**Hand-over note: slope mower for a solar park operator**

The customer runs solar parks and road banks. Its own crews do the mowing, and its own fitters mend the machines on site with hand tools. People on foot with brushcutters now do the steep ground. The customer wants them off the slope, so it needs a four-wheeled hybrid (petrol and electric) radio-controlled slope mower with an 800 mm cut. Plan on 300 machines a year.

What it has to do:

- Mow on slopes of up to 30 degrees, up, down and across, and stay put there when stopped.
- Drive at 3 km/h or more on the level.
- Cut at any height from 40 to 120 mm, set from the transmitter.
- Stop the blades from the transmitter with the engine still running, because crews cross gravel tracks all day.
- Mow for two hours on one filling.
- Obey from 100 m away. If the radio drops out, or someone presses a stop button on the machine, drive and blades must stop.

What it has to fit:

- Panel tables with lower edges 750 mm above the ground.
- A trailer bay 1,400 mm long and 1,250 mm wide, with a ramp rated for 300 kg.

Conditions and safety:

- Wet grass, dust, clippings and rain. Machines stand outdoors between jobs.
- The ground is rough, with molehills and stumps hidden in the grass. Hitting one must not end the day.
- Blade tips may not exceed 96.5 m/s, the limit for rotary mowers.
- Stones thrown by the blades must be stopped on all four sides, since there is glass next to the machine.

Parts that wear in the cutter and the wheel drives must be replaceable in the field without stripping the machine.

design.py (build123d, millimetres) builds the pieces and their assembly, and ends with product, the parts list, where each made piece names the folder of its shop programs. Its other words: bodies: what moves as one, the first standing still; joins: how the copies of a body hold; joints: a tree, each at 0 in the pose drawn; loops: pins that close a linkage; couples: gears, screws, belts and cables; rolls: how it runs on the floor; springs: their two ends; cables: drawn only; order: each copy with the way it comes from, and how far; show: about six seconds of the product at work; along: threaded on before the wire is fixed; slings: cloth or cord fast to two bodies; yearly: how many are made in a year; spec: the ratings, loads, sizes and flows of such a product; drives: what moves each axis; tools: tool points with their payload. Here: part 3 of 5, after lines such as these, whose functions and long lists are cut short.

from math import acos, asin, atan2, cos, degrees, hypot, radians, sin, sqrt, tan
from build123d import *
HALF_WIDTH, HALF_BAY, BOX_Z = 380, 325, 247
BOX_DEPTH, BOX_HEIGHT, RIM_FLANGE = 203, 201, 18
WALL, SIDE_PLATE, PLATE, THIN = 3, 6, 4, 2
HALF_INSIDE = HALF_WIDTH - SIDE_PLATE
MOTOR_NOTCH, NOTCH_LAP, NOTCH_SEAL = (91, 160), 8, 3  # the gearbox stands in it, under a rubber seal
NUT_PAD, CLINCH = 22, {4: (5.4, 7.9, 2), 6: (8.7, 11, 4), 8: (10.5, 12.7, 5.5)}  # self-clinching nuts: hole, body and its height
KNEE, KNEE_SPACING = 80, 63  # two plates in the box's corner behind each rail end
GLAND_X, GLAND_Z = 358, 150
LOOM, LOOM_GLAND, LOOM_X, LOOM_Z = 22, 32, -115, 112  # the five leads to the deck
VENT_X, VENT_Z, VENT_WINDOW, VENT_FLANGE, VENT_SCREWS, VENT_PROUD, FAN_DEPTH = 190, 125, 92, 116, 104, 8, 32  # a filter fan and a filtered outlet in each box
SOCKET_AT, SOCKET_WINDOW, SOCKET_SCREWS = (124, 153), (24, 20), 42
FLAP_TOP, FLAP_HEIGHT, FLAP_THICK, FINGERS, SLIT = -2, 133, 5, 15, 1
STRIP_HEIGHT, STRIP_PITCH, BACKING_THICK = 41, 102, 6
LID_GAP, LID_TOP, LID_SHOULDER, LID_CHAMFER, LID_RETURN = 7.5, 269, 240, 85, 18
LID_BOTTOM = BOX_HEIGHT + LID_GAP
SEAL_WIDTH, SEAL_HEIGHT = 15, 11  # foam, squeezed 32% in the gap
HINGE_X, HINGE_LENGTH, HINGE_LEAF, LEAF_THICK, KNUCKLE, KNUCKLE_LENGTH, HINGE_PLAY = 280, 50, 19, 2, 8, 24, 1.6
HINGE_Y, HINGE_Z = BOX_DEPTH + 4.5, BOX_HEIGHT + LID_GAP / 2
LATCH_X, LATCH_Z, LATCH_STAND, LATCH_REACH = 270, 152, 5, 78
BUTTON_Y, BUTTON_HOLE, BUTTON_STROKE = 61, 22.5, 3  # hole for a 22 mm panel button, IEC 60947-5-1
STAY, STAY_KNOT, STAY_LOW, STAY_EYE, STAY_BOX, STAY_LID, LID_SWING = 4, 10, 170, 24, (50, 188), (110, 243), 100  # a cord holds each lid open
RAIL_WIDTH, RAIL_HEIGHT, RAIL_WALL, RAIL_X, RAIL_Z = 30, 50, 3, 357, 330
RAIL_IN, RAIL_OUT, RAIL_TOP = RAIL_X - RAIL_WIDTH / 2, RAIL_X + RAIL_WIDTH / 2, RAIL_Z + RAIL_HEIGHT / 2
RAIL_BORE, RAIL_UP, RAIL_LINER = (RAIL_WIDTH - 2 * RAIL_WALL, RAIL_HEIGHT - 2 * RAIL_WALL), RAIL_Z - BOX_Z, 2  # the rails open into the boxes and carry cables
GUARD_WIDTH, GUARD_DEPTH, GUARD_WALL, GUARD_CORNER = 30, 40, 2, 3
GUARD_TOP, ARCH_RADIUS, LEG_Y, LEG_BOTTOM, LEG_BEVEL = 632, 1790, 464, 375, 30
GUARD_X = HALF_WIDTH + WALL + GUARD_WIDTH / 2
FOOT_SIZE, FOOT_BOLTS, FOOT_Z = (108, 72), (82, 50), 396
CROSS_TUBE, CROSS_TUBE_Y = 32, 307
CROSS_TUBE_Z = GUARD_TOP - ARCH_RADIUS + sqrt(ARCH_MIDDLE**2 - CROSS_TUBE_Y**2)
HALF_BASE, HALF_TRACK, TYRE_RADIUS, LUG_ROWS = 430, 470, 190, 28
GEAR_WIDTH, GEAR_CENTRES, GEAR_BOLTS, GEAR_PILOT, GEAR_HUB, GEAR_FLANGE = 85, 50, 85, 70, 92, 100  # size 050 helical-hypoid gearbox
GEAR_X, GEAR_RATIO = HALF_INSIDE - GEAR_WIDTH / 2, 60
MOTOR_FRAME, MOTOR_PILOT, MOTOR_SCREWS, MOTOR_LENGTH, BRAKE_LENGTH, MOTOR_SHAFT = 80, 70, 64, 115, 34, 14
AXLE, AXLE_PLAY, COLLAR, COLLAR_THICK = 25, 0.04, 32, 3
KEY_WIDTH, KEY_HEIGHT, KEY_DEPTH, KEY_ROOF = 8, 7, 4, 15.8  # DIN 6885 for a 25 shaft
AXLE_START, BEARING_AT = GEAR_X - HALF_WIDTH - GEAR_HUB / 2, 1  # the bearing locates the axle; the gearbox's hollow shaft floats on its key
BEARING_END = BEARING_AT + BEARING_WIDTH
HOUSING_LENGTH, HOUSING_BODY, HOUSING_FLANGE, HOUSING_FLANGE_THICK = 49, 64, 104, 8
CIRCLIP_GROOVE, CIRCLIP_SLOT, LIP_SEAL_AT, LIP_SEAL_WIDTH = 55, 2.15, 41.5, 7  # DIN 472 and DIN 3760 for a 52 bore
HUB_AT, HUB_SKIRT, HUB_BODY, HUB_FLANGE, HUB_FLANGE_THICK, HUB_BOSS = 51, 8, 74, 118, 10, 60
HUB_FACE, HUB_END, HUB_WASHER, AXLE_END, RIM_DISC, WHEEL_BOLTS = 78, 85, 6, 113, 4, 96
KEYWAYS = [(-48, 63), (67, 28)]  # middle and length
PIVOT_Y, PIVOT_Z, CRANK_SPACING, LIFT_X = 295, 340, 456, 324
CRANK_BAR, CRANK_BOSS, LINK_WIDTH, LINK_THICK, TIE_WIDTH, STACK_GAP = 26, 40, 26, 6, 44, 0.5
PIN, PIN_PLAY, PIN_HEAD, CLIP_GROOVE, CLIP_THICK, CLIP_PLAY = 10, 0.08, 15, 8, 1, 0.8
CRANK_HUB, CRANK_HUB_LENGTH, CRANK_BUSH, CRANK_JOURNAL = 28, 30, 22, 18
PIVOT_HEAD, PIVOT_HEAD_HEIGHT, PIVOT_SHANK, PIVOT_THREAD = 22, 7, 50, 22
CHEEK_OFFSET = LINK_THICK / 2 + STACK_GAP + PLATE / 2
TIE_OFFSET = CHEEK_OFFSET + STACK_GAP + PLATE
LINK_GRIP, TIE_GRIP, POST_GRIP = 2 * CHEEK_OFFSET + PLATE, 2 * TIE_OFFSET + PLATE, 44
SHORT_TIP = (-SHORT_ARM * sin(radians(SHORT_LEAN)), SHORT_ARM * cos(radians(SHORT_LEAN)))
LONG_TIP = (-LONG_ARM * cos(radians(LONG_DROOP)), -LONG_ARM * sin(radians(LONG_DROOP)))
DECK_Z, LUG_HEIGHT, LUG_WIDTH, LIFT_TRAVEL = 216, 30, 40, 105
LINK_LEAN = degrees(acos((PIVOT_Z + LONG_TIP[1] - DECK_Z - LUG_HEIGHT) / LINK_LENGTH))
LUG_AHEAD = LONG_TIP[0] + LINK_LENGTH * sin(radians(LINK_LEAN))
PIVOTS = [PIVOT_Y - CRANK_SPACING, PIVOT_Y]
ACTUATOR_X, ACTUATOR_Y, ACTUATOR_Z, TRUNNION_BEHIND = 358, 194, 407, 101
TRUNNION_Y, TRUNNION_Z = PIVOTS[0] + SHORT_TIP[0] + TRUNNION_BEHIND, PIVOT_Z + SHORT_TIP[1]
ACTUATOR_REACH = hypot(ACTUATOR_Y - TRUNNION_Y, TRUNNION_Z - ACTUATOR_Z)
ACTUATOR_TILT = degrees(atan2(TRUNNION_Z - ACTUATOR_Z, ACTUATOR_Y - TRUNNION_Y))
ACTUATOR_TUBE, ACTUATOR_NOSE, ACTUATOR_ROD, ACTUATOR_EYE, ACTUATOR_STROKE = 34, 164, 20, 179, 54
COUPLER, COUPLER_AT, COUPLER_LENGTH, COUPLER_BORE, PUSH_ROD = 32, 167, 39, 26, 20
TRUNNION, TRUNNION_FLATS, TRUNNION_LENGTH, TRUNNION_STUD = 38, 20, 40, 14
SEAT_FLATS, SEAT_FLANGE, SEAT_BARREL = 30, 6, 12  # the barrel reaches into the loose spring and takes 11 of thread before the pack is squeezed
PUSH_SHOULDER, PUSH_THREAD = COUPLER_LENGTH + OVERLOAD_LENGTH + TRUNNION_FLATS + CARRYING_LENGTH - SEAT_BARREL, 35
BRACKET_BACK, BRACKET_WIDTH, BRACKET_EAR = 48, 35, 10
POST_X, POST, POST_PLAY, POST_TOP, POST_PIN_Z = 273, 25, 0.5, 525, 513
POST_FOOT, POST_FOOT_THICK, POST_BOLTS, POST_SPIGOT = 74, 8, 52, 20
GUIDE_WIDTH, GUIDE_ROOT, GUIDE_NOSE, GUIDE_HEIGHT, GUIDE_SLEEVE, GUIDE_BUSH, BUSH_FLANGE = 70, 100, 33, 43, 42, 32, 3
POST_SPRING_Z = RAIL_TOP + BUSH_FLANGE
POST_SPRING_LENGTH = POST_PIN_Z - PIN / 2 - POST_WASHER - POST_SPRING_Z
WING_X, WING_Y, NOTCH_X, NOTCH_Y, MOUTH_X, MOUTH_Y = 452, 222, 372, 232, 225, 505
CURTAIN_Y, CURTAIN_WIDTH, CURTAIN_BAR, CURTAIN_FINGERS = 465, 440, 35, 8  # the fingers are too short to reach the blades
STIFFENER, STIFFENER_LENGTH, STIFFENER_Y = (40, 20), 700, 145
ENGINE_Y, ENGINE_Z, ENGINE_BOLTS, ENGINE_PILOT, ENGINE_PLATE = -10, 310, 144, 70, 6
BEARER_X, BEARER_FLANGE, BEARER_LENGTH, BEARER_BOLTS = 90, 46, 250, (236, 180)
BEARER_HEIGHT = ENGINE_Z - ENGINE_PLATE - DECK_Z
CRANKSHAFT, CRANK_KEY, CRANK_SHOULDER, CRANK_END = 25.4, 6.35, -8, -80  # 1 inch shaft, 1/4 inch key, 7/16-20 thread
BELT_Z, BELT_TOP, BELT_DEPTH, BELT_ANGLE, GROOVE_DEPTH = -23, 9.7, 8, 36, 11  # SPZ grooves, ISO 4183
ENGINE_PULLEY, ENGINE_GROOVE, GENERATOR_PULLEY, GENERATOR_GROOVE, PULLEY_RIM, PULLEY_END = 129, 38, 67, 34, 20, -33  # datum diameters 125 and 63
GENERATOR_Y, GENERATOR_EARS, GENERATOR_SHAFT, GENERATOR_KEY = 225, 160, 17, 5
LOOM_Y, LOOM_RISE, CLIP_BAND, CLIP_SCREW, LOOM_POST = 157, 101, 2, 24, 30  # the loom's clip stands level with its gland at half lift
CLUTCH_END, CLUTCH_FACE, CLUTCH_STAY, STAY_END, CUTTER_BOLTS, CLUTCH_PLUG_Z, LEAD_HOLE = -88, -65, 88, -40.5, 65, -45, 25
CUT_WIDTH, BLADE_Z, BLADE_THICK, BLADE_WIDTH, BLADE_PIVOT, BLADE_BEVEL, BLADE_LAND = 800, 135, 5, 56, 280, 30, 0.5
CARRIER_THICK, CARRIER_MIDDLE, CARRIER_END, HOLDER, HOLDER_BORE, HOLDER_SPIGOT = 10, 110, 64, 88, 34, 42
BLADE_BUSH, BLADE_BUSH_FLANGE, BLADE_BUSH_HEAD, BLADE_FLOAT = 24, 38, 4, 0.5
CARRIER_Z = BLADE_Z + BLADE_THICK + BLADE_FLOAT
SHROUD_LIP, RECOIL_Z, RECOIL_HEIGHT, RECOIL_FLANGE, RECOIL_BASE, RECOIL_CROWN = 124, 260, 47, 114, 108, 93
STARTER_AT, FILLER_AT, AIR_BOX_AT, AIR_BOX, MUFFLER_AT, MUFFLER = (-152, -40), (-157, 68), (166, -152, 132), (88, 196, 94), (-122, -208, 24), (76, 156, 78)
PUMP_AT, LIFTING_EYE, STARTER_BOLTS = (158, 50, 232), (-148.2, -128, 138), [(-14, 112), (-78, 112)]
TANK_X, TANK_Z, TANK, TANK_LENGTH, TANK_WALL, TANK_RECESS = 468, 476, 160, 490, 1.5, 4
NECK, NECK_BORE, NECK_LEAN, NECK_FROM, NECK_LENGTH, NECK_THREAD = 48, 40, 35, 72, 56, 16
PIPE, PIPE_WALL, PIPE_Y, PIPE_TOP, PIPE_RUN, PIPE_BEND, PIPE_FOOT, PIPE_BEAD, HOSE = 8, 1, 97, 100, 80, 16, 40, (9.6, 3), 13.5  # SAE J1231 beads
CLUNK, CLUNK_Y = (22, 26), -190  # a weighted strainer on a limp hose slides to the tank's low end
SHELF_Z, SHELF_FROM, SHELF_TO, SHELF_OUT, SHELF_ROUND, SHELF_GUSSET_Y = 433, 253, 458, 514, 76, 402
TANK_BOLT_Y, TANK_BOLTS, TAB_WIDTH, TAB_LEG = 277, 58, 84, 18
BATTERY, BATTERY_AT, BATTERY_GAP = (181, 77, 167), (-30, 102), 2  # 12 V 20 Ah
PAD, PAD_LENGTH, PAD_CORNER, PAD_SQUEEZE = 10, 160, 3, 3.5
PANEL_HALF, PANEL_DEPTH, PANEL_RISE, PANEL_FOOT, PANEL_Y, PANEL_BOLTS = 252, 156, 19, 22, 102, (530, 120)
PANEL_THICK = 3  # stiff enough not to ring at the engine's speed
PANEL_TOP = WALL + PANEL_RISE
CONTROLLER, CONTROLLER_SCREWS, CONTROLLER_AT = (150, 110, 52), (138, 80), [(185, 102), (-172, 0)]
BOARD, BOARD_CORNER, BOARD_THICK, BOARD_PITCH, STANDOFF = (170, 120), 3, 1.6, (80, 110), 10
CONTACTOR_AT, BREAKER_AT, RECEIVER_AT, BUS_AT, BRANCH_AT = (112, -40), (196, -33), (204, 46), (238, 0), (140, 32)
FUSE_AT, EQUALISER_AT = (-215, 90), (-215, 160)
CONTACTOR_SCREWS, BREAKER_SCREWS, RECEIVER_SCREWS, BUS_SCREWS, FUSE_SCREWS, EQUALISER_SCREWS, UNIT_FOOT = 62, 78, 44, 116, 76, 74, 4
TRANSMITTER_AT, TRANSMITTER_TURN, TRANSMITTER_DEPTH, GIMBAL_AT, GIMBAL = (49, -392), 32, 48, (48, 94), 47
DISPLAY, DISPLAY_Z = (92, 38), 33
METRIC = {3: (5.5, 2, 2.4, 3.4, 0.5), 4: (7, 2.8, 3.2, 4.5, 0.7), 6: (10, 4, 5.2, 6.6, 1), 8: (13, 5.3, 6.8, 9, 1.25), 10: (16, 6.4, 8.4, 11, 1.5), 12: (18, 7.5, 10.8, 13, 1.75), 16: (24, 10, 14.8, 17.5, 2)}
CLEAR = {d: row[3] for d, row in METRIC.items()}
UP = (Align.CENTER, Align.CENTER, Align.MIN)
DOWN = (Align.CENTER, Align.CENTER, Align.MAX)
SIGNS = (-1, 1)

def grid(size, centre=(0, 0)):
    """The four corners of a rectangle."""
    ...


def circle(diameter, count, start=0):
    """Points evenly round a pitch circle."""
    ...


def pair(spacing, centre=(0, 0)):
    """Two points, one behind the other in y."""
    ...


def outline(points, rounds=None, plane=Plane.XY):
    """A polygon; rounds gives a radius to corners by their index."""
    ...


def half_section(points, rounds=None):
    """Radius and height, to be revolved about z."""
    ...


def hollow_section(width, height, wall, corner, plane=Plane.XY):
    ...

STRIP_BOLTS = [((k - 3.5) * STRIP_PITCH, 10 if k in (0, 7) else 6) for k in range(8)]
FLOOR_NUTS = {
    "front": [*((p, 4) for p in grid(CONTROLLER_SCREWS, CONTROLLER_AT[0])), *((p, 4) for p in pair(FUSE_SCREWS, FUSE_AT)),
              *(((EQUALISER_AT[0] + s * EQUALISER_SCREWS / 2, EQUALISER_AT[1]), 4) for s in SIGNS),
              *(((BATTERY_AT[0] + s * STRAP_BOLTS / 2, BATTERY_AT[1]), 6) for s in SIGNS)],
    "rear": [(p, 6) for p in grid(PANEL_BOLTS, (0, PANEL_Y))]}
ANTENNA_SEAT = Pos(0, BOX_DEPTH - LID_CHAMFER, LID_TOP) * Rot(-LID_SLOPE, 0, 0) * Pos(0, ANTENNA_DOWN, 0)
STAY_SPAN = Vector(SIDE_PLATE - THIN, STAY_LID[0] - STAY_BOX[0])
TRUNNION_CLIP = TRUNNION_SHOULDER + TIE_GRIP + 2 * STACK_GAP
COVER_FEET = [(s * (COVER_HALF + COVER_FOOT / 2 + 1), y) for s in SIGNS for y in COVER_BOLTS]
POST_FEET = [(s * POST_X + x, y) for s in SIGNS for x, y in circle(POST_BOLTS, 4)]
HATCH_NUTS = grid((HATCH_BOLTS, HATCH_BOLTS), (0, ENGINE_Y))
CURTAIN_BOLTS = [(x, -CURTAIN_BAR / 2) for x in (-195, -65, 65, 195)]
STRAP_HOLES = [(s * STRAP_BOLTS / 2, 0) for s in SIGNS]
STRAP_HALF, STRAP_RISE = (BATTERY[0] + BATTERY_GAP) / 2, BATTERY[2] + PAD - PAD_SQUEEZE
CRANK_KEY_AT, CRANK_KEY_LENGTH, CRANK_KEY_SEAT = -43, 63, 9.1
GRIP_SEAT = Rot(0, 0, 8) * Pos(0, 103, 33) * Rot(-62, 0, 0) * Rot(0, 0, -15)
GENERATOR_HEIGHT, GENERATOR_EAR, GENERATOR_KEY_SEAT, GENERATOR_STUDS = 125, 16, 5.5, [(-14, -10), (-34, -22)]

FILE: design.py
def make_latch_base():
    """The pivot lies along x, and the wall at +y."""
    with BuildPart() as base:
        with Locations((0, LATCH_STAND - 0.75, 17)):
            Box(22, 1.5, 46)
        with Locations(*[(s * 10.1, 0.5, 0) for s in SIGNS]):
            Box(1.8, 9, 10)
        Cylinder(1.5, 22, rotation=(0, 90, 0))
    return base.part


def make_latch_lever():
    """Lever and wire bail as one; the latch draws the lid down over centre"""
    with BuildPart() as lever:
        Cylinder(3.2, 18, rotation=(0, 90, 0))
        extrude(outline([(-3, 0), (2, 0), (2, 40), (-2, 46), (-6, 40), (-5, 20)], plane=Plane.YZ), 9, both=True)
        with BuildSketch(Plane.XZ):
            with Locations((0, (LATCH_REACH + 24) / 2)):
                RectangleRounded(27, LATCH_REACH - 24 + 3, 5)
                RectangleRounded(21, LATCH_REACH - 24 - 3, 2, mode=Mode.SUBTRACT)
        extrude(amount=1.5, both=True)
        Cylinder(1.55, 18, rotation=(0, 90, 0), mode=Mode.SUBTRACT)
    return lever.part


def make_latch_keeper():
    ledge = LATCH_REACH - 1.6
    with BuildPart() as keeper:
        extrude(outline([(LATCH_STAND, ledge - 8), (LATCH_STAND, ledge + 16), (LATCH_STAND - 1.5, ledge + 16), (LATCH_STAND - 1.5, ledge), (-2, ledge), (-7, ledge - 4), (-7, ledge - 5), (0, ledge - 8)], plane=Plane.YZ), 8, both=True)
    return keeper.part


def make_lid_seal():
    with BuildPart() as seal:
        extrude(hollow_section(2 * HALF_WIDTH - 1, BOX_DEPTH - 8, SEAL_WIDTH, 18), -SEAL_HEIGHT)
    return seal.part


def make_button_body():
    with BuildPart() as body:
        revolve(half_section([(0, -42), (10, -42), (10, -14), (11, -14), (11, 0), (15, 0), (15, 9), (5.05, 9), (5.05, 5.1), (7.1, 5.1), (7.1, -0.1 - BUTTON_STROKE), (0, -0.1 - BUTTON_STROKE)]), Axis.Z)
    return body.part


def make_button_head():
    with BuildPart() as head:
        revolve(half_section([(0, 0), (7, 0), (7, 5), (5, 5), (5, 13), (15.5, 13), (15.5, 9), (17, 9), (17, 15), (20, 15), (20, 21), (0, 23)], {10: 3}), Axis.Z)
    return head.part


def make_antenna():
    with BuildPart() as antenna:
        with BuildSketch():
            SlotOverall(84, 28)
        extrude(amount=13)
        fillet(antenna.edges().group_by(Axis.Z)[-1], 8)
        Cylinder(6, 12, align=DOWN)
    return antenna.part


def make_charge_socket():
    """With its sprung flap."""
    with BuildPart() as socket:
        extrude(outline([(-28, 0), (-14, -15), (14, -15), (28, 0), (14, 15), (-14, 15)], {0: 5, 3: 5}), 3)
        with BuildSketch(Plane.XY.offset(3)):
            RectangleRounded(29, 30, 4)
        extrude(amount=6)
        with Locations((0, 15, 6)):
            Cylinder(3.5, 27, rotation=(0, 90, 0))
        with BuildSketch():
            RectangleRounded(SOCKET_WINDOW[0] - 1, SOCKET_WINDOW[1] - 1, 2)
        extrude(amount=-22)
        with Locations(*circle(SOCKET_SCREWS, 2)):
            Hole(CLEAR[3] / 2)
    return socket.part


# ---------------------------------------------------------------- electrical units

POLE_X, POLE_Y, POLE_HEIGHT = 72, 26, 8
PLUGS_X, PLUGS_Y, PLUG_TOP = (-44, -15, 15, 44), 46, 20


def make_battery():
    with BuildPart() as battery:
        Box(*BATTERY, align=UP)
        fillet(battery.edges(), 3)
        with Locations(*[(s * POLE_X, POLE_Y, BATTERY[2]) for s in SIGNS]):
            Box(12, 12, POLE_HEIGHT, align=UP)
    return battery.part


def make_travel_controller():
    """Two brushless bridges under a fan, with plugs along both long sides."""
    length, width, height = CONTROLLER
    with BuildPart() as unit:
        Box(length, width, UNIT_FOOT, align=UP)
        Box(length - 26, width - 36, height, align=UP)
        with Locations(*[(x, s * PLUGS_Y, UNIT_FOOT) for s in SIGNS for x in PLUGS_X]):
            Box(24, 18, PLUG_TOP - UNIT_FOOT, align=UP)
        with BuildSketch(Plane.XY.offset(height)):
            for r in (30, 21, 12):
                Circle(r)
                Circle(r - 5, mode=Mode.SUBTRACT)
        extrude(amount=-3, mode=Mode.SUBTRACT)
        with Locations(*grid(CONTROLLER_SCREWS)):
            Hole(CLEAR[4] / 2)
    return unit.part


def footed_unit(size, screws, studs, round_body=False, ways=(0,)):
    """A case on a foot with two screws, and a row of studs on top for each way."""
    with BuildPart() as unit:
        with BuildSketch():
            RectangleRounded(min(size[0], 24), screws + 12, 4)
        extrude(amount=UNIT_FOOT)
        with BuildSketch():
            Circle(size[0] / 2) if round_body else RectangleRounded(*size[:2], 3)
        extrude(amount=size[2])
        for y in studs:
            with Locations(*[(x, y, size[2]) for x in ways]):
                Cylinder(4, STUD_HEIGHT, align=UP)
        with Locations(*pair(screws)):
            Hole(CLEAR[4] / 2)
    return unit.part


CONTACTOR_STUDS, BREAKER_STUDS, FUSE_STUDS, BUS_STUDS, EQUALISER_STUDS = (-13, 13), (-22, 22), (-20, 20), (-40, -20, 0, 20, 40), (20, 0, -20)
CONTACTOR, BREAKER, RECEIVER, BUS_BAR, FUSE_BLOCK, EQUALISER, STUD_HEIGHT = (44, 44, 58), (54, 62, 52), (40, 30, 15), (20, 100, 16), (84, 60, 26), (44, 60, 22), 10


def louvre(depth):
    """A flange with slats that shed rain, and behind it a frame that holds the filter mat. z = 0 is the wall's outer face, and y is up."""
    inside = VENT_WINDOW - 8
    with BuildPart() as unit:
        with BuildSketch():
            RectangleRounded(VENT_FLANGE, VENT_FLANGE, 5)
        extrude(amount=2)
        with BuildSketch():
            RectangleRounded(VENT_WINDOW - 1, VENT_WINDOW - 1, 5)
        extrude(amount=VENT_PROUD)
        extrude(unit.faces().sort_by(Axis.Z)[-1], -VENT_PROUD - depth)
        Box(inside, inside, 4 * FAN_DEPTH, mode=Mode.SUBTRACT)
        with Locations(*[Pos(0, 10 * k, VENT_PROUD / 2) * Rot(-50, 0, 0) for k in range(-3, 5)]):
            Box(inside + 2, 9, 1)
        with Locations(*grid((VENT_SCREWS, VENT_SCREWS))):
            Hole(CLEAR[3] / 2)
    return unit.part


def make_fan():
    with BuildPart() as fan:
        add(louvre(FAN_DEPTH))
        with BuildSketch(Plane.XY.offset(-FAN_DEPTH)):  # finger guard and motor
            for r in range(40, 20, -8):
                Circle(r)
                Circle(r - 2, mode=Mode.SUBTRACT)
            for turn in (0, 90):
                Rectangle(VENT_WINDOW - 4, 3, rotation=turn)
        extrude(amount=2)
        with Locations((0, 0, -FAN_DEPTH)):
            Cylinder(17, 22, align=UP)
    return fan.part


# ---------------------------------------------------------------- transmitter; it stands on z = 0 and faces -y

FASCIA = Plane.XZ.offset(TRANSMITTER_DEPTH / 2)


def make_transmitter_case():
    side = [(70, 5), (80, 48), (80, 137), (38, 156), (28, 156), (22, 169)]
    with BuildPart() as case:
        extrude(outline([*side, *((-x, z) for x, z in reversed(side))], {0: 16, 1: 60, 2: 20, 3: 20, 5: 8, 6: 8, 8: 20, 9: 20, 10: 60, 11: 16}, Plane.XZ), TRANSMITTER_DEPTH / 2, both=True)
        fillet([e for face in case.faces().filter_by(Axis.Y) for e in face.edges()], 6)
        with Locations((-54, 0, 0), (54, 0, 0)):
            Box(12, 42, 8, align=UP)
        with BuildSketch(FASCIA):
            with Locations(*[(s * GIMBAL_AT[0], GIMBAL_AT[1]) for s in SIGNS]):
                Circle(GIMBAL / 2)
            with Locations((0, DISPLAY_Z)):
                RectangleRounded(*DISPLAY, 4)
        extrude(amount=-8, mode=Mode.SUBTRACT)
        with BuildSketch(FASCIA):  # grip grooves and the seam above the display
            with Locations(*[Location((s * 60, z), s * 15) for s in SIGNS for z in (24, 34, 44, 54)]):
                SlotOverall(18, 3)
            with Locations((0, 59)):
                SlotOverall(96, 2)
        extrude(amount=-1, mode=Mode.SUBTRACT)
        with Locations((0, -TRANSMITTER_DEPTH / 2, 81)):  # power switch
            Box(26, 6, 12)
        with Locations(*[Pos(s * 70, 6, 135) * Rot(0, s * 28, 0) for s in SIGNS]):  # corner toggles
            Cone(1.5, 2.5, 22, align=UP)
        with BuildSketch(Plane.XZ.offset(-14)):  # carrying handle
            with Locations((0, 150)):
                RectangleRounded(96, 36, 10)
                RectangleRounded(87, 27, 6, mode=Mode.SUBTRACT)
        extrude(amount=2.5, both=True)
    return case.part


def make_transmitter_display():
    """With its six keys."""
    with BuildPart() as controls:
        with BuildSketch(FASCIA.offset(-8)):
            RectangleRounded(*DISPLAY, 4)
        extrude(amount=7)
        with BuildSketch(FASCIA.offset(-1)):
            Rectangle(58, 31)
        extrude(amount=-1.5, mode=Mode.SUBTRACT)
        with BuildSketch(FASCIA.offset(-1)):
            with GridLocations(76, 11.5, 2, 3):
                Circle(4)
        extrude(amount=2.5)
    return controls.part


def make_gimbal():
    """Its stick points along z."""
    with BuildPart() as gimbal:
        Cylinder(GIMBAL / 2, 8, align=UP)
        with Locations((0, 0, 8)):
            Box(38, 22, 8, mode=Mode.SUBTRACT)
        with Locations((0, 0, 4)):
            Box(18, 14, 3, align=UP)
            Cylinder(2, 16, align=UP)
            with Locations((0, 0, 16)):
                Cylinder(4.5, 12, align=UP)
    return gimbal.part


def make_switch_plate():
    """The upper fascia's plate with its two knobs and two toggles."""
    with BuildPart() as plate:
        with BuildSketch(FASCIA):
            add(outline([(-16, 128), (-16, 100), (-10, 92), (10, 92), (16, 100), (16, 128)]))
            for s in SIGNS:
                add(outline([(s * 34, 127), (s * 70, 125), (s * 63, 136), (s * 30, 146)]))
            with Locations((0, 129)):
                Rectangle(72, 3)
        extrude(amount=1)
        with BuildSketch(FASCIA):
            with Locations((-10, 135), (10, 135)):
                Circle(6.5)
        extrude(amount=11)
        with BuildSketch(FASCIA):
            with Locations((-52, 133), (52, 133)):
                Circle(3.5)
        extrude(amount=15)
    return plate.part


# ---------------------------------------------------------------- where everything stands

X, Y, Z = Vector(1, 0, 0), Vector(0, 1, 0), Vector(0, 0, 1)
FLIP = Rot(180, 0, 0)
CORNERS = [(sx, sy) for sy in SIGNS for sx in SIGNS]
CRANKS = [(sx, y) for sx in SIGNS for y in PIVOTS]


def facing(origin, way, x_way=None):
    """A frame whose z points that way."""
    return Plane(origin, x_dir=x_way, z_dir=way).location


def abeam(x, y, z, turn=0):
    """For a flat piece that stands fore and aft."""
    return Pos(x, y, z) * Plane.YZ.location * Rot(0, 0, turn)


def in_corner(k, y, z):
    """On a side plate's inner face, with x toward the plate and y as in its box."""
    sx, sy = CORNERS[k]
    return BOXES[k // 2] * Pos(sx * sy * HALF_INSIDE, y, z) * Rot(0, 0 if sx == sy else 180, 0)


def about(sign):
    return Rot(0, 0, 0 if sign > 0 else 180)


def on(frames, points, z=0.0, turn=Location()):
    """Each point in each frame."""
    return [frame * Pos(x, y, z) * turn for frame in frames for x, y in points]


def along(frames, *heights):
    return [frame * Pos(0, 0, z) for frame in frames for z in heights]


def point(frame, *xyz):
    return (frame * Pos(*xyz)).position


BOXES = FRONT, REAR = [about(sy) * Pos(0, HALF_BAY, BOX_Z) for sy in SIGNS]
STRIPS = [box * facing((0, BOX_DEPTH, FLAP_TOP - STRIP_HEIGHT / 2), Y, -X) for box in BOXES]
HINGES = [box * Pos(s * HINGE_X, HINGE_Y, HINGE_Z) for box in BOXES for s in SIGNS]
LATCHES = [box * Pos(s * LATCH_X, -LATCH_STAND, LATCH_Z) for box in BOXES for s in SIGNS]
FEET = [facing((sx * HALF_WIDTH, sy * LEG_Y, FOOT_Z), sx * X, Y) for sx, sy in CORNERS]
LEGS = [Pos(sx * GUARD_X, sy * LEG_Y, LEG_BOTTOM) * about(sx) for sx, sy in CORNERS]
AXLES = [facing((sx * HALF_WIDTH, sy * HALF_BASE, TYRE_RADIUS), sx * X, -Y) for sx, sy in CORNERS]
WHEELS = [axle * Rot(0, 0, 25 * sx) for axle, (sx, sy) in zip(AXLES, CORNERS)]
GEARBOXES = [Pos(sx * GEAR_X, sy * HALF_BASE, TYRE_RADIUS) * about(sy) for sx, sy in CORNERS]
MOTORS = [gearbox * Pos(0, GEAR_CENTRES, GEAR_FLANGE) for gearbox in GEARBOXES]
GUIDES = [Pos(sx * POST_X, 0, 0) * about(sx) for sx in SIGNS]
CRANK_HUBS = [facing((sx * (LIFT_X - CRANK_HUB_LENGTH / 2), y, PIVOT_Z), sx * X, Y) for sx, y in CRANKS]
ROD_WAY = Vector(0, -cos(radians(ACTUATOR_TILT)), sin(radians(ACTUATOR_TILT)))
ACTUATORS = [facing((sx * ACTUATOR_X, ACTUATOR_Y, ACTUATOR_Z), ROD_WAY, X) for sx in SIGNS]
PUSH_RODS = [frame * Pos(0, 0, COUPLER_AT) * about(sx) for frame, sx in zip(ACTUATORS, SIGNS)]
TRUNNIONS = [facing((sx * ACTUATOR_X, TRUNNION_Y, TRUNNION_Z), -sx * X, ROD_WAY) for sx in SIGNS]
LINK_PINS = [facing((sx * (LIFT_X + LINK_GRIP / 2), y + LONG_TIP[0], PIVOT_Z + LONG_TIP[1]), -sx * X, -Z) for sx, y in CRANKS]
TIE_PINS = [*(facing((sx * (LIFT_X + TIE_GRIP / 2), y + SHORT_TIP[0], TRUNNION_Z), -sx * X, -Z) for sx, y in CRANKS),
            *(facing((sx * (ACTUATOR_X + TIE_GRIP / 2), ACTUATOR_Y, ACTUATOR_Z), -sx * X, Z) for sx in SIGNS),
            *(facing((sx * (LIFT_X + TIE_GRIP / 2), y + LUG_AHEAD, DECK_Z + LUG_HEIGHT), -sx * X, -Z) for sx, y in CRANKS)]
POST_PINS = [facing((sx * POST_X, POST_GRIP / 2, POST_PIN_Z), -Y, -Z) for sx in SIGNS]
DECK, ENGINE, TANK_FRAME = Pos(0, 0, DECK_Z), Pos(0, ENGINE_Y, ENGINE_Z), Pos(TANK_X, 0, TANK_Z)
SHAFT, GENERATOR, RECOIL = ENGINE * Rot(0, 0, 90), ENGINE * Pos(0, GENERATOR_Y, 0), ENGINE * Pos(0, 0, RECOIL_Z)
CARRIER = SHAFT * Pos(0, 0, CARRIER_Z - ENGINE_Z)
BLADES = [CARRIER * about(s) * Pos(BLADE_PIVOT, 0, BLADE_Z - CARRIER_Z) for s in SIGNS]
DECK_BOLTS = grid(BEARER_BOLTS, (0, ENGINE_Y))
CURTAINS = [DECK * about(s) * facing((0, CURTAIN_Y, -PLATE), Y, -X) for s in SIGNS]
BEARERS = [Pos(sx * BEARER_X, ENGINE_Y, DECK_Z) * about(sx) for sx in SIGNS]
POST_FRAME = ENGINE * abeam(LOOM_X - LOOM / 2 - CLIP_BAND, LOOM_Y, 0)
LOOM_CLIP, LOOM_FRAME = POST_FRAME * Pos(0, LOOM_RISE, 0), REAR * facing((LOOM_X, 0, LOOM_Z), -Y, Z)
STAY_X = HALF_INSIDE - STAY_EYE
STRAINER = TANK_FRAME * facing((0, CLUNK_Y, (CLUNK[0] - TANK) / 2 + TANK_WALL), Y, X)
NECK_FRAME = TANK_FRAME * Rot(0, NECK_LEAN, 0) * Pos(0, 0, NECK_FROM)
TANK_SCREWS = grid((TANK_BOLTS, 2 * TANK_BOLT_Y), (TANK_X, 0))
FLOOR, PANEL = FRONT * Pos(0, 0, WALL), REAR * Pos(0, PANEL_Y, PANEL_TOP)
TRAY = FLOOR * Pos(*BATTERY_AT, 0)
PUMP = ENGINE * Pos(*PUMP_AT)
BATTERIES = [TRAY * about(s) * Pos(0, (BATTERY[1] + BATTERY_GAP) / 2, THIN) for s in SIGNS]
CONTROLLERS = [frame * Pos(*at, 0) for frame, at in zip((FLOOR, PANEL), CONTROLLER_AT)]
BOARD_FRAME = PANEL * Pos(0, 0, STANDOFF - PANEL_THICK)
SOCKET = FRONT * facing((SOCKET_AT[0], BOX_DEPTH, SOCKET_AT[1]), Y, -X)
FANS, OUTLETS = [[FRONT * facing((s * VENT_X, 0, VENT_Z), -Y, X), REAR * facing((s * VENT_X, BOX_DEPTH, VENT_Z), Y, -X)] for s in SIGNS]  # the front fan draws on the side away from the muffler
GLANDS = [REAR * facing((s * GLAND_X, 0, GLAND_Z), -Y, Z) for s in SIGNS]
BUTTON, ANTENNA = REAR * Pos(0, BUTTON_Y, LID_TOP), REAR * ANTENNA_SEAT
TRANSMITTER = Pos(*TRANSMITTER_AT, BOX_Z + LID_TOP) * Rot(0, 0, TRANSMITTER_TURN)
HERE = [Location()]

ORANGE, ZINC, STAINLESS, BLACK, ALLOY = "#f2601c paint", "zinc steel", "stainless steel", "black plastic", "aluminium"
places, pieces = {}, {}


def made(name, where, material="mild steel S235", finish=ORANGE, **more):
    places[name], pieces[name] = where, {"folder": name.lower().replace(" ", "_"), "material": material, "finish": finish, **more}


def bought(name, where, sold_as, **more):
    places[name], pieces[name] = where, {"bought": sold_as, **more}


def tapped(d, points, start, end, pitch=None):
    """Female threads along z."""
    return [{"male": False, "d": d, "pitch": pitch or METRIC[d][4], "from": [x, y, start], "to": [x, y, end]} for x, y in points]


def threaded(d, pitch, start, end):
    return [{"male": True, "d": d, "pitch": pitch, "from": [0, 0, start], "to": [0, 0, end]}]


made("Front pan", [FRONT])
made("Rear pan", [REAR])
made("Front wall", [FRONT])
made("Rear wall", [REAR])
made("Side plate", [box * abeam(sx * sy * (HALF_WIDTH - SIDE_PLATE / 2), 0, 0) for box, sy in zip(BOXES, SIGNS) for sx in SIGNS], "structural steel S355")
made("Nut pad", [*on(FEET, grid(FOOT_BOLTS), -SIDE_PLATE), *on(STRIPS, [(x, 0) for x, d in STRIP_BOLTS if d == 10], -BACKING_THICK)])
made("Box gusset", [Pos(sx * HALF_INSIDE, sy * (HALF_BAY + 2.5 * WALL), BOX_Z) * about(sx) * Plane.XZ.location for sx, sy in CORNERS])
made("Rail knee", [in_corner(k, WALL, RAIL_UP + s * KNEE_SPACING / 2) for k in range(4) for s in SIGNS])
made("Drive seal", [in_corner(k, BOX_DEPTH - WALL, WALL + NOTCH_SEAL / 2) for k in range(4)], "rubber EPDM", "black rubber")
made("Backing bar", STRIPS)
made("Flap", STRIPS, "rubber EPDM", "#2a2e31 rubber")
made("Clamp strip", along(STRIPS, FLAP_THICK))
made("Rail", [Pos(sx * RAIL_X, 0, RAIL_Z) for sx in SIGNS])
made("Crush sleeve", [facing((sx * RAIL_IN, y, PIVOT_Z), sx * X, Y) for sx, y in CRANKS])
made("Guide plate", along(GUIDES, *(RAIL_Z + s * (GUIDE_HEIGHT - PLATE) / 2 for s in SIGNS)))
made("Guide web", along(GUIDES, RAIL_Z))
made("Guide sleeve", along(GUIDES, RAIL_TOP - RAIL_HEIGHT))
made("Guide bush", along(GUIDES, RAIL_TOP), "phosphor bronze", "bronze")
made("Bracket cheek", [abeam(sx * ACTUATOR_X + s * (TIE_GRIP - PLATE) / 2, ACTUATOR_Y, ACTUATOR_Z) for sx in SIGNS for s in SIGNS])

made("Bracket web", [Pos(sx * ACTUATOR_X, ACTUATOR_Y + BRACKET_BACK - PLATE / 2, RAIL_TOP) * Plane.XZ.location for sx in SIGNS])
made("Tank shelf", [Pos(HALF_WIDTH, 0, SHELF_Z + PLATE / 2) * turn for turn in (FLIP, Location())])
made("Shelf gusset", [Pos(HALF_WIDTH, sy * SHELF_GUSSET_Y, SHELF_Z) * Plane.XZ.location for sy in SIGNS])
made("Front lid", [FRONT])
made("Rear lid", [REAR])
made("Lid end", [box * abeam(s * (HALF_WIDTH - THIN / 2), 0, 0) for box in BOXES for s in SIGNS])
made("Lid sill", on(BOXES, [(s * (HALF_WIDTH - THIN - LID_RETURN / 2), BOX_DEPTH / 2) for s in SIGNS], LID_BOTTOM))
made("Stay eye", [box * at for box in BOXES for at in (Pos(STAY_X, *STAY_BOX), Pos(STAY_X + STAY_SPAN.X, *STAY_LID))])
made("Guard arch", [Pos(sx * GUARD_X, 0, GUARD_TOP) * Rot(0, 0, 90) for sx in SIGNS])
made("Right hand leg", [LEGS[0], LEGS[3]])
made("Left hand leg", LEGS[1:3])
made("Leg cap", [leg * Rot(0, -LEG_BEVEL, 0) for leg in LEGS])
made("Guard foot", FEET)
made("Cross tube", [Pos(0, sy * CROSS_TUBE_Y, CROSS_TUBE_Z) for sy in SIGNS])
made("Tank hoop", [Pos(GUARD_X + GUARD_WIDTH / 2, 0, CROSS_TUBE_Z)])
made("Bearing housing", AXLES, "steel C45", ZINC)
made("Axle", WHEELS, "steel C45", ZINC)
made("Bearing spacer", along(WHEELS, BEARING_END), "steel C45", "blackened steel")
made("Hub", WHEELS, "steel C45", ZINC)
made("Crank plate", [abeam(sx * LIFT_X + s * CHEEK_OFFSET, y, PIVOT_Z) for sx, y in CRANKS for s in SIGNS])
made("Crank hub", CRANK_HUBS)
made("Pivot pin", along(CRANK_HUBS, CRANK_HUB_LENGTH + STACK_GAP), "steel C45", ZINC, threads=threaded(12, 1.75, PIVOT_SHANK - PIVOT_THREAD, PIVOT_SHANK))
made("Tie bar", [abeam(sx * (LIFT_X + s * TIE_OFFSET), PIVOTS[0] + SHORT_TIP[0], TRUNNION_Z) for sx in SIGNS for s in SIGNS])
made("Hanger link", [abeam(sx * LIFT_X, y + LONG_TIP[0], PIVOT_Z + LONG_TIP[1], LINK_LEAN - 90) for sx, y in CRANKS])
made("Link pin", LINK_PINS, "steel C45", ZINC)
made("Tie pin", TIE_PINS, "steel C45", ZINC)
made("Post pin", POST_PINS, "steel C45", ZINC)
made("Push rod", PUSH_RODS, "steel C45", ZINC)
made("Spring seat", along(PUSH_RODS, PUSH_SHOULDER), "steel C45", ZINC)
made("Trunnion", TRUNNIONS, "steel C45", ZINC)
made("Overload spring", along(ACTUATORS, COUPLER_AT + COUPLER_LENGTH), "spring steel", "#c4202c paint")
made("Carrying spring", along(ACTUATORS, ACTUATOR_REACH + TRUNNION_FLATS / 2), "spring steel", "#c4202c paint")
made("Post spring", along(GUIDES, POST_SPRING_Z), "stainless steel 304", STAINLESS)
made("Post", [Pos(sx * POST_X, 0, DECK_Z) for sx in SIGNS], "structural steel S355", "chrome")
made("Post foot", along(GUIDES, DECK_Z), "structural steel S355", "chrome")
made("Deck plate", [DECK])
made("Clutch hatch", on([DECK], [(0, ENGINE_Y)], -PLATE))
made("Right hand skirt", [DECK * about(s) * Pos(0, 0, -PLATE) for s in SIGNS])
made("Left hand skirt", [DECK * about(s) * Pos(0, 0, -PLATE) for s in SIGNS])
made("Side skirt", [DECK * about(s) * Pos(WING_X, 0, -PLATE) for s in SIGNS])
made("Curtain bar", CURTAINS)
made("Curtain", CURTAINS, "rubber EPDM", "#2a2e31 rubber")
made("Curtain strip", along(CURTAINS, FLAP_THICK))
made("Stiffener", [DECK * Pos(0, ENGINE_Y + s * STIFFENER_Y, -PLATE - STIFFENER[1] / 2) for s in SIGNS])
made("Deck lug", [abeam(sx * LIFT_X + s * TIE_OFFSET, y + LUG_AHEAD, DECK_Z + LUG_HEIGHT) for sx, y in CRANKS for s in SIGNS])  # 5 wide of the link each way, for the scatter of two weldments
made("Engine bearer", BEARERS)
made("Bearer rib", on(BEARERS, pair(BEARER_LENGTH - 2 * PLATE, (PLATE, 0)), BEARER_HEIGHT / 2, Plane.XZ.location))
made("Engine plate", [ENGINE])
made("Loom post", [POST_FRAME])
made("Generator cover", [DECK])
made("Engine pulley", [SHAFT], "steel C45", "blackened steel")
made("Generator pulley", [GENERATOR], "steel C45", "blackened steel")
made("Blade holder", along([CARRIER], CARRIER_THICK), "steel C45", ZINC)
made("Blade carrier", [CARRIER], "structural steel S355", "dark grey paint")
made("Blade", BLADES, "wear steel 450 HB")
made("Blade bush", BLADES, "alloy steel 42CrMo4", "blackened steel")
made("Tank shell", [TANK_FRAME], "stainless steel 304", "chrome")
made("Tank end", [TANK_FRAME * facing((0, s * (TANK_LENGTH / 2 - TANK_RECESS), 0), s * Y, X) for s in SIGNS], "stainless steel 304", "chrome")
made("Tank tab", [TANK_FRAME * about(s) * Pos(0, TANK_LENGTH / 2 - TANK_RECESS, SHELF_Z - TANK_Z) for s in SIGNS], "stainless steel 304", STAINLESS)
made("Filler neck", [NECK_FRAME], "stainless steel 304", STAINLESS, threads=threaded(NECK, 2, NECK_LENGTH - NECK_THREAD - 2, NECK_LENGTH))
made("Pickup pipe", [TANK_FRAME * Pos(0, PIPE_Y, 0)], "stainless steel 304", STAINLESS, set=True)
made("Battery tray", [TRAY], finish=ZINC)
made("Battery strap", along([TRAY], THIN), finish=ZINC)
made("Battery pad", along([TRAY], THIN + STRAP_RISE - PAD), "foam", "black rubber")
made("Electrical plate", along([PANEL], -PANEL_RISE), finish=ZINC)
made("Control board", [BOARD_FRAME], "FR4", "green")

WHEEL_UNIT, GEAR_UNIT = "wheel 15 x 5.00-6, tubeless lugged tyre on a steel rim", "helical-hypoid gearbox size 050, 60:1, 130 N m"
MOTOR_UNIT, ACTUATOR_UNIT = "brushless motor 24 V 600 W 3000 rpm with Hall sensors and spring-applied brake", "linear actuator 24 V 60 W 1500 N, self-locking, with potentiometer, limit switches set to 54 mm"
ENGINE_UNIT, CLUTCH_UNIT = "petrol engine 452 cm3, vertical shaft, governor sealed at 2280 rpm off load, recoil and 12 V electric start, with fuel pump and filter", "electromagnetic blade clutch and brake 24 V 50 W"
GENERATOR_UNIT, RADIO_UNIT = "alternator 28 V 1500 W with regulator", "radio transmitter 2.4 GHz, two sticks, with its four AA cells"
LATCH_UNIT, BUTTON_UNIT = "weld-on toggle latch", "latching mushroom button 22 mm, 24 V 3 A"
BEARING_UNIT = "sealed double-row tapered roller bearing 25 x 52 x 37"
GEAR_TAPS = [{"male": False, "d": 8, "pitch": 1.25, "from": [s * GEAR_WIDTH / 2, y, z], "to": [s * (GEAR_WIDTH / 2 - 20), y, z]} for s in SIGNS for y, z in circle(GEAR_BOLTS, 4, 45)]
bought("Tyre", [facing((sx * HALF_TRACK, sy * HALF_BASE, TYRE_RADIUS), X, -Y) for sx, sy in CORNERS], WHEEL_UNIT, material="rubber NR", finish="#26282b rubber", grams=2900)
bought("Rim", along(WHEELS, HALF_TRACK - HALF_WIDTH), WHEEL_UNIT, material="mild steel S235", finish="black paint", grams=1400)
bought("Gearbox case", GEARBOXES, GEAR_UNIT, material="aluminium A380", finish=ALLOY, grams=2400,
       threads=[*GEAR_TAPS, *tapped(6, grid((MOTOR_SCREWS, MOTOR_SCREWS), (0, GEAR_CENTRES)), GEAR_FLANGE, GEAR_FLANGE - 10)])
bought("Gearbox output", along(WHEELS, GEAR_X - HALF_WIDTH), GEAR_UNIT, material="case-hardening steel 16MnCr5", finish="steel", grams=1300)
bought("Gearbox input", MOTORS, GEAR_UNIT, material="case-hardening steel 16MnCr5", finish="steel", grams=400)
bought("Motor stator", MOTORS, MOTOR_UNIT, material="aluminium 6063-T6", finish=ALLOY, grams=2000)
bought("Motor rotor", MOTORS, MOTOR_UNIT, material="steel C45", finish="steel", grams=750)
bought("Motor brake", along(MOTORS, MOTOR_LENGTH), MOTOR_UNIT, material="mild steel S235", finish="black paint", grams=500)
bought("Bearing inner ring", along(WHEELS, BEARING_AT), BEARING_UNIT, material="bearing steel 100Cr6", finish="steel", grams=115)
bought("Bearing outer ring", along(AXLES, BEARING_AT), BEARING_UNIT, material="bearing steel 100Cr6", finish="steel", grams=245)
bought("Circlip", along(AXLES, BEARING_END), "circlip DIN 472 52 x 2", material="spring steel", finish="blackened steel", flexible=True)
bought("Lip seal", along(AXLES, LIP_SEAL_AT), "shaft seal DIN 3760 32 x 52 x 7", material="rubber NBR", finish="black rubber")
for title, (middle, length) in zip(("Gear key", "Hub key"), KEYWAYS):
    bought(title, on(WHEELS, [(AXLE / 2 - KEY_DEPTH, 0)], middle), f"key DIN 6885 8 x 7 x {length}", material="steel C45", finish="steel")
bought("Housing screw", on(AXLES, circle(GEAR_BOLTS, 4, 45), HOUSING_FLANGE_THICK), "ISO4762 M8x30")
bought("Motor screw", on(MOTORS, grid((MOTOR_SCREWS, MOTOR_SCREWS)), 10), "ISO4762 M6x20")
bought("Hub washer", along(WHEELS, HUB_END), "heavy washer DIN 7349 17 x 40 x 6", material="mild steel S235", finish=ZINC)
bought("Hub nut", along(WHEELS, HUB_END + HUB_WASHER), "ISO7040 M16")
bought("Wheel stud", on(WHEELS, circle(WHEEL_BOLTS, 3), HUB_FACE - HUB_FLANGE_THICK, FLIP), "ISO4762 M10x30")
bought("Wheel nut", on(WHEELS, circle(WHEEL_BOLTS, 3), HUB_FACE + RIM_DISC), "ISO7040 M10")
bought("Strip end bolt", on(STRIPS, [(x, 0) for x, d in STRIP_BOLTS if d == 10], FLAP_THICK + WALL), "ISO4017 M10x20")
bought("Strip bolt", on(STRIPS, [(x, 0) for x, d in STRIP_BOLTS if d == 6], FLAP_THICK + WALL), "ISO4017 M6x16")
bought("Guard bolt", on(FEET, grid(FOOT_BOLTS), WALL), "ISO4017 M10x16")
bought("Crank bush", CRANK_HUBS, "sintered bronze bush 18 x 22 x 30", material="sintered bronze", finish="bronze")
bought("Pivot washer", along(CRANK_HUBS, CRANK_HUB_LENGTH + STACK_GAP), "ISO7089 M12")
bought("Pivot nut", [facing((sx * RAIL_OUT, y, PIVOT_Z), sx * X, Y) for sx, y in CRANKS], "ISO7040 M12")
bought("Pin clip", [*along(LINK_PINS, LINK_GRIP + CLIP_PLAY), *along(TIE_PINS, TIE_GRIP + CLIP_PLAY), *along(POST_PINS, POST_GRIP + CLIP_PLAY)], "DIN6799 8", flexible=True)
bought("Trunnion clip", along(TRUNNIONS, TRUNNION_CLIP), "DIN6799 12")
bought("Actuator case", ACTUATORS, ACTUATOR_UNIT, material="aluminium 6063-T6", finish=ALLOY, grams=850)
bought("Actuator wiper", along(ACTUATORS, ACTUATOR_NOSE), ACTUATOR_UNIT, material="PA6", finish=BLACK, grams=15)
bought("Actuator rod", ACTUATORS, ACTUATOR_UNIT, material="stainless steel 304", finish=STAINLESS, grams=180)
bought("Coupler screw", [rod * facing((COUPLER / 2, 0, ACTUATOR_EYE - COUPLER_AT), X, Z) for rod in PUSH_RODS], "ISO4762 M6x35", finish="blackened steel")
bought("Rod nut", along(PUSH_RODS, PUSH_SHOULDER + SEAT_BARREL + SEAT_FLANGE), "ISO7040 M12")
bought("Post washer", along(GUIDES, POST_SPRING_Z + POST_SPRING_LENGTH), "washer DIN 125 25 x 44 x 4", material="mild steel S235", finish=ZINC)
bought("Post bolt", on([DECK], POST_FEET, -PLATE, FLIP), "ISO4017 M8x25")
bought("Post nut", on([DECK], POST_FEET, POST_FOOT_THICK), "ISO7040 M8")
bought("Deck bolt", on([DECK], DECK_BOLTS, -PLATE, FLIP), "ISO4017 M8x20")
bought("Deck nut", on([DECK], DECK_BOLTS, PLATE), "ISO7040 M8")
bought("Cover bolt", on([DECK], COVER_FEET, THIN), "ISO4017 M8x16")
bought("Cover nut", on([DECK], COVER_FEET, -PLATE, FLIP), "self-clinching nut M8", material="mild steel S235", finish=ZINC, threads=tapped(8, [(0, 0)], -0.9, CLINCH[8][2]))
bought("Hatch nut", on([DECK], HATCH_NUTS), "CLINCH M6")
bought("Hatch bolt", on([DECK], HATCH_NUTS, -PLATE - WALL, FLIP), "ISO4017 M6x12")
bought("Curtain bolt", on(CURTAINS, CURTAIN_BOLTS, FLAP_THICK + WALL), "ISO4017 M6x16")
bought("Bearer bolt", on([ENGINE], grid(BEARER_BOLTS)), "ISO4017 M8x20")
bought("Bearer nut", on([ENGINE], grid(BEARER_BOLTS), -ENGINE_PLATE - PLATE, FLIP), "ISO7040 M8")
bought("Engine bolt", on([ENGINE], grid((ENGINE_BOLTS, ENGINE_BOLTS)), -ENGINE_PLATE, FLIP), "ISO4017 M10x25")
bought("Engine block", [ENGINE], ENGINE_UNIT, material="aluminium A380", finish="#77787a paint", grams=15500, threads=tapped(10, grid((ENGINE_BOLTS, ENGINE_BOLTS)), 0, 24))
bought("Crankshaft", [SHAFT], ENGINE_UNIT, material="ductile iron", finish="blackened steel", grams=9500, threads=tapped(11.11, [(0, 0)], CRANK_END, CRANK_END + 36, 1.27))
bought("Engine shroud", [ENGINE], ENGINE_UNIT, material="PA6-GF30", finish="#25282d plastic", grams=1200)
bought("Lifting eye", [ENGINE * facing(LIFTING_EYE, -X, -Y)], ENGINE_UNIT, material="steel DC01", finish="#6b5a48 paint", grams=40)
bought("Recoil cover", [RECOIL], ENGINE_UNIT, material="steel DC01", finish="#c8283c paint", grams=600)
bought("Rope reel", [RECOIL], ENGINE_UNIT, material="PA6", finish=BLACK, grams=300)
bought("Starter grip", [RECOIL * GRIP_SEAT], ENGINE_UNIT, material="PA6", finish=BLACK, grams=40)
bought("Air box", [ENGINE * Pos(*AIR_BOX_AT)], ENGINE_UNIT, material="PP", finish="#25282d plastic", grams=600)
bought("Muffler", [ENGINE * Pos(*MUFFLER_AT)], ENGINE_UNIT, material="steel DC01", finish="black paint", grams=2000)
bought("Oil filler", [ENGINE * Pos(*FILLER_AT, 66)], ENGINE_UNIT, material="PA6", finish=BLACK, grams=80)
bought("Oil cap", [ENGINE * Pos(*FILLER_AT, 208)], ENGINE_UNIT, material="PA6", finish="#f2c014 plastic", grams=30)
bought("Crank key", on([SHAFT], [(CRANK_KEY_SEAT, 0)], CRANK_KEY_AT), "key 6.35 x 6.35 x 63", material="steel C45", finish="steel")
bought("Clutch field", [ENGINE], CLUTCH_UNIT, material="mild steel S235", finish=ZINC, grams=1400)
bought("Clutch rotor", [SHAFT], CLUTCH_UNIT, material="mild steel S235", finish=ZINC, grams=1000)
bought("Clutch armature", [SHAFT], CLUTCH_UNIT, material="mild steel S235", finish=ZINC, grams=1400, threads=tapped(10, circle(CUTTER_BOLTS, 4, 45), CLUTCH_END, CLUTCH_FACE))
bought("Clutch stay bolt", on([ENGINE], [(0, -CLUTCH_STAY)], STAY_END, FLIP), "ISO4017 M6x40")
bought("Crank washer", along([SHAFT], CLUTCH_END - 8), "hardened washer 11.5 x 32 x 4", material="steel C45", finish=ZINC)
bought("Crank bolt", on([SHAFT], [(0, 0)], CLUTCH_END - 8, FLIP), "hexagon bolt 7/16-20 UNF x 1 3/4 inch", material="alloy steel 42CrMo4", finish=ZINC, threads=threaded(11.11, 1.27, 0, -44.5))
bought("Cutter bolt", on([CARRIER], circle(CUTTER_BOLTS, 4, 45), 0, FLIP), "ISO4017 M10x100")
bought("Blade screw", on(BLADES, [(0, 0)], -BLADE_BUSH_HEAD, FLIP), "ISO10642 M12x35")
bought("Blade nut", on([CARRIER], circle(2 * BLADE_PIVOT, 2, 180), CARRIER_THICK), "ISO7040 M12")
bought("Generator case", [GENERATOR], GENERATOR_UNIT, material="aluminium A380", finish=ALLOY, grams=3000)
bought("Generator rotor", [GENERATOR], GENERATOR_UNIT, material="steel C45", finish="steel", grams=2000, threads=threaded(12, 1.75, PULLEY_END + 1, -52))
bought("Generator key", on([GENERATOR], [(GENERATOR_KEY_SEAT, 0)], -20), "key DIN 6885 5 x 5 x 18", material="steel C45", finish="steel")
bought("Pulley washer", along([GENERATOR], PULLEY_END - 2.5), "ISO7089 M12")
bought("Pulley nut", on([GENERATOR], [(0, 0)], PULLEY_END - 2.5, FLIP), "ISO7040 M12")
bought("Generator washer", on([GENERATOR], circle(GENERATOR_EARS, 2), GENERATOR_EAR), "ISO7089 M8")
bought("Generator nut", on([GENERATOR], circle(GENERATOR_EARS, 2), GENERATOR_EAR + 1.6), "ISO7040 M8")
bought("Generator bolt", on([GENERATOR], circle(GENERATOR_EARS, 2), -ENGINE_PLATE, FLIP), "cup square bolt DIN 603 M8 x 35", material="steel C45", finish=ZINC, threads=threaded(8, 1.25, -13, -35))
bought("Belt", along([ENGINE], BELT_Z), "cogged wedge belt XPZ 750", material="rubber CR", finish="black rubber")
bought("Fuel cap", along([NECK_FRAME], NECK_LENGTH - NECK_THREAD), "vented fuel cap M48 x 2 with seal and roll-over valve", material="PA6", finish=BLACK, grams=60, threads=tapped(NECK, [(0, 0)], 0, NECK_THREAD, 2))
bought("Hose clip", [TANK_FRAME * facing((6 - PIPE_RUN, PIPE_Y, PIPE_TOP), X, Z), PUMP * facing((22, 0, 0), X, Z)], "fuel hose clip 12 to 14 mm", material="stainless steel 304", finish=STAINLESS)
bought("Pickup strainer", [STRAINER], "weighted fuel strainer with a barbed 8 mm tail", material="stainless steel 304", finish=STAINLESS, grams=45)
bought("Tank bolt", on(HERE, TANK_SCREWS, SHELF_Z - WALL, FLIP), "ISO4017 M8x20")
bought("Tank nut", on(HERE, TANK_SCREWS, SHELF_Z + PLATE), "ISO7040 M8")
bought("Box hinge leaf", HINGES, "outer leaf of a weld-on butt hinge 50 mm", material="steel DC01", finish=ORANGE)
bought("Lid hinge leaf", HINGES, "inner leaf of a weld-on butt hinge 50 mm", material="steel DC01", finish=ORANGE)
bought("Hinge pin", HINGES, "knurled hinge pin 4 x 50", material="stainless steel 304", finish=STAINLESS)
bought("Latch base", LATCHES, LATCH_UNIT, material="steel DC01", finish=ORANGE)
bought("Latch lever", LATCHES, LATCH_UNIT, material="steel DC01", finish=ORANGE)
bought("Latch keeper", LATCHES, "weld-on latch keeper", material="steel DC01", finish=ORANGE)
bought("Lid seal", on(BOXES, [(0, BOX_DEPTH / 2)], LID_BOTTOM), "self-adhesive EPDM foam seal 15 x 11, joined to a ring", material="foam", finish="black rubber")
bought("Lid stay", [box * Pos(STAY_X, STAY_BOX[0], 0) * Rot(0, 0, degrees(atan2(STAY_SPAN.Y, STAY_SPAN.X))) for box in BOXES], "braided polyester cord 4 mm, 3 kN", material="polyester cord", finish="black plastic", grams=4)
bought("Button body", [BUTTON], BUTTON_UNIT, material="PA6", finish="#f0a810 plastic", grams=35, threads=threaded(22, 1.5, 0, -14))
bought("Button head", [BUTTON], BUTTON_UNIT, material="PA6", finish="#0f9070 plastic", grams=10)
bought("Button nut", along([BUTTON], -THIN - 5), "ring nut M22 x 1.5", material="PA6", finish=BLACK, threads=tapped(22, [(0, 0)], 0, 5, 1.5))
bought("Antenna", [ANTENNA], "low-profile antenna 2.4 GHz, stud mount", material="ASA", finish=BLACK, grams=50, threads=threaded(12, 1.5, 0, -12))
bought("Cable gland", GLANDS, "GLAND M12", finish=BLACK)
bought("Panel nut", [*along(GLANDS, -WALL - 4), *along([ANTENNA], -THIN - 4)], "gland lock nut M12 x 1.5", material="brass C360", finish="nickel", threads=tapped(12, [(0, 0)], 0, 4, 1.5))
bought("Loom gland", [LOOM_FRAME], "cable gland M32 x 1.5, IP68, with a five-way insert", material="PA6", finish=BLACK, threads=threaded(LOOM_GLAND, 1.5, 0, -11))
bought("Loom gland nut", along([LOOM_FRAME], -WALL - 6), "gland lock nut M32 x 1.5", material="PA6", finish=BLACK, threads=tapped(LOOM_GLAND, [(0, 0)], 0, 6, 1.5))
bought("Loom clip", [LOOM_CLIP], "rubber-lined P-clip 22 mm", material="mild steel S235", finish=ZINC, grams=12)
bought("Clip bolt", on([LOOM_CLIP], [(0, CLIP_SCREW)], CLIP_BAND), "ISO4017 M6x10")
bought("Grommet", [BEARERS[0] * facing((0, 0, ENGINE_Z + CLUTCH_PLUG_Z - DECK_Z), X, Z)], "grommet 15 x 25 x 4", material="rubber EPDM", finish="black rubber")
bought("Loom grommet", [box * facing((s * RAIL_X, WALL, RAIL_UP), Y, X) for box in BOXES for s in SIGNS], "open ribbed insert for tube 50 x 30 x 3", material="rubber EPDM", finish="black rubber")
bought("Charge socket", [SOCKET], "charging socket 24 V 5 A with flap", material="PA6", finish=BLACK, grams=25)
bought("Socket screw", on([SOCKET], circle(SOCKET_SCREWS, 2), 3), "ISO7045 M3x8")
bought("Battery", BATTERIES, "sealed lead-acid battery 12 V 20 Ah", material="ABS", finish="dark grey plastic", grams=6100)
bought("Floor bolt", [*on([TRAY], STRAP_HOLES, THIN + WALL), *on([PANEL], grid(PANEL_BOLTS), PANEL_THICK - PANEL_RISE)], "ISO4017 M6x12")
bought("Floor nut", [box * Pos(*p, 0) * FLIP for box, nuts in zip(BOXES, FLOOR_NUTS.values()) for p, d in nuts if d == 6], "CLINCH M6")
bought("Travel controller", CONTROLLERS, "dual brushless motor controller 24 V 2 x 50 A with fan and brake outputs", material="aluminium 6063-T6", finish="black paint", grams=750)
bought("Fuse block", on([FLOOR], [FUSE_AT]), "three-way fuse block 32 V with fuses of 150 A, 100 A and 10 A", material="PBT-GF30 V0", finish=BLACK, grams=220)
bought("Branch fuse block", on([PANEL], [BRANCH_AT]), "three-way fuse block 32 V with fuses of 10 A, 80 A and 5 A", material="PBT-GF30 V0", finish=BLACK, grams=200)
bought("Equaliser", on([FLOOR], [EQUALISER_AT], turn=Rot(0, 0, 90)), "battery equaliser 2 x 12 V 5 A with fused leads", material="ABS", finish=BLACK, grams=120)
bought("Contactor", on([PANEL], [CONTACTOR_AT]), "sealed contactor 24 V 200 A, coil 8 W", material="PBT-GF30 V0", finish=BLACK, grams=380)
bought("Breaker", on([PANEL], [BREAKER_AT]), "two-pole main switch and circuit breaker 48 V 150 A", material="PBT-GF30 V0", finish="white plastic", grams=380)
bought("Receiver", on([PANEL], [RECEIVER_AT]), "radio receiver 2.4 GHz 5 V with fail-safe", material="ABS", finish=BLACK, grams=20)
bought("Bus bar", on([PANEL], [BUS_AT]), "insulated bus bar 250 A", material="PBT-GF30 V0", finish=BLACK, grams=140)
FRONT_NUTS = [p for p, d in FLOOR_NUTS["front"] if d == 4]
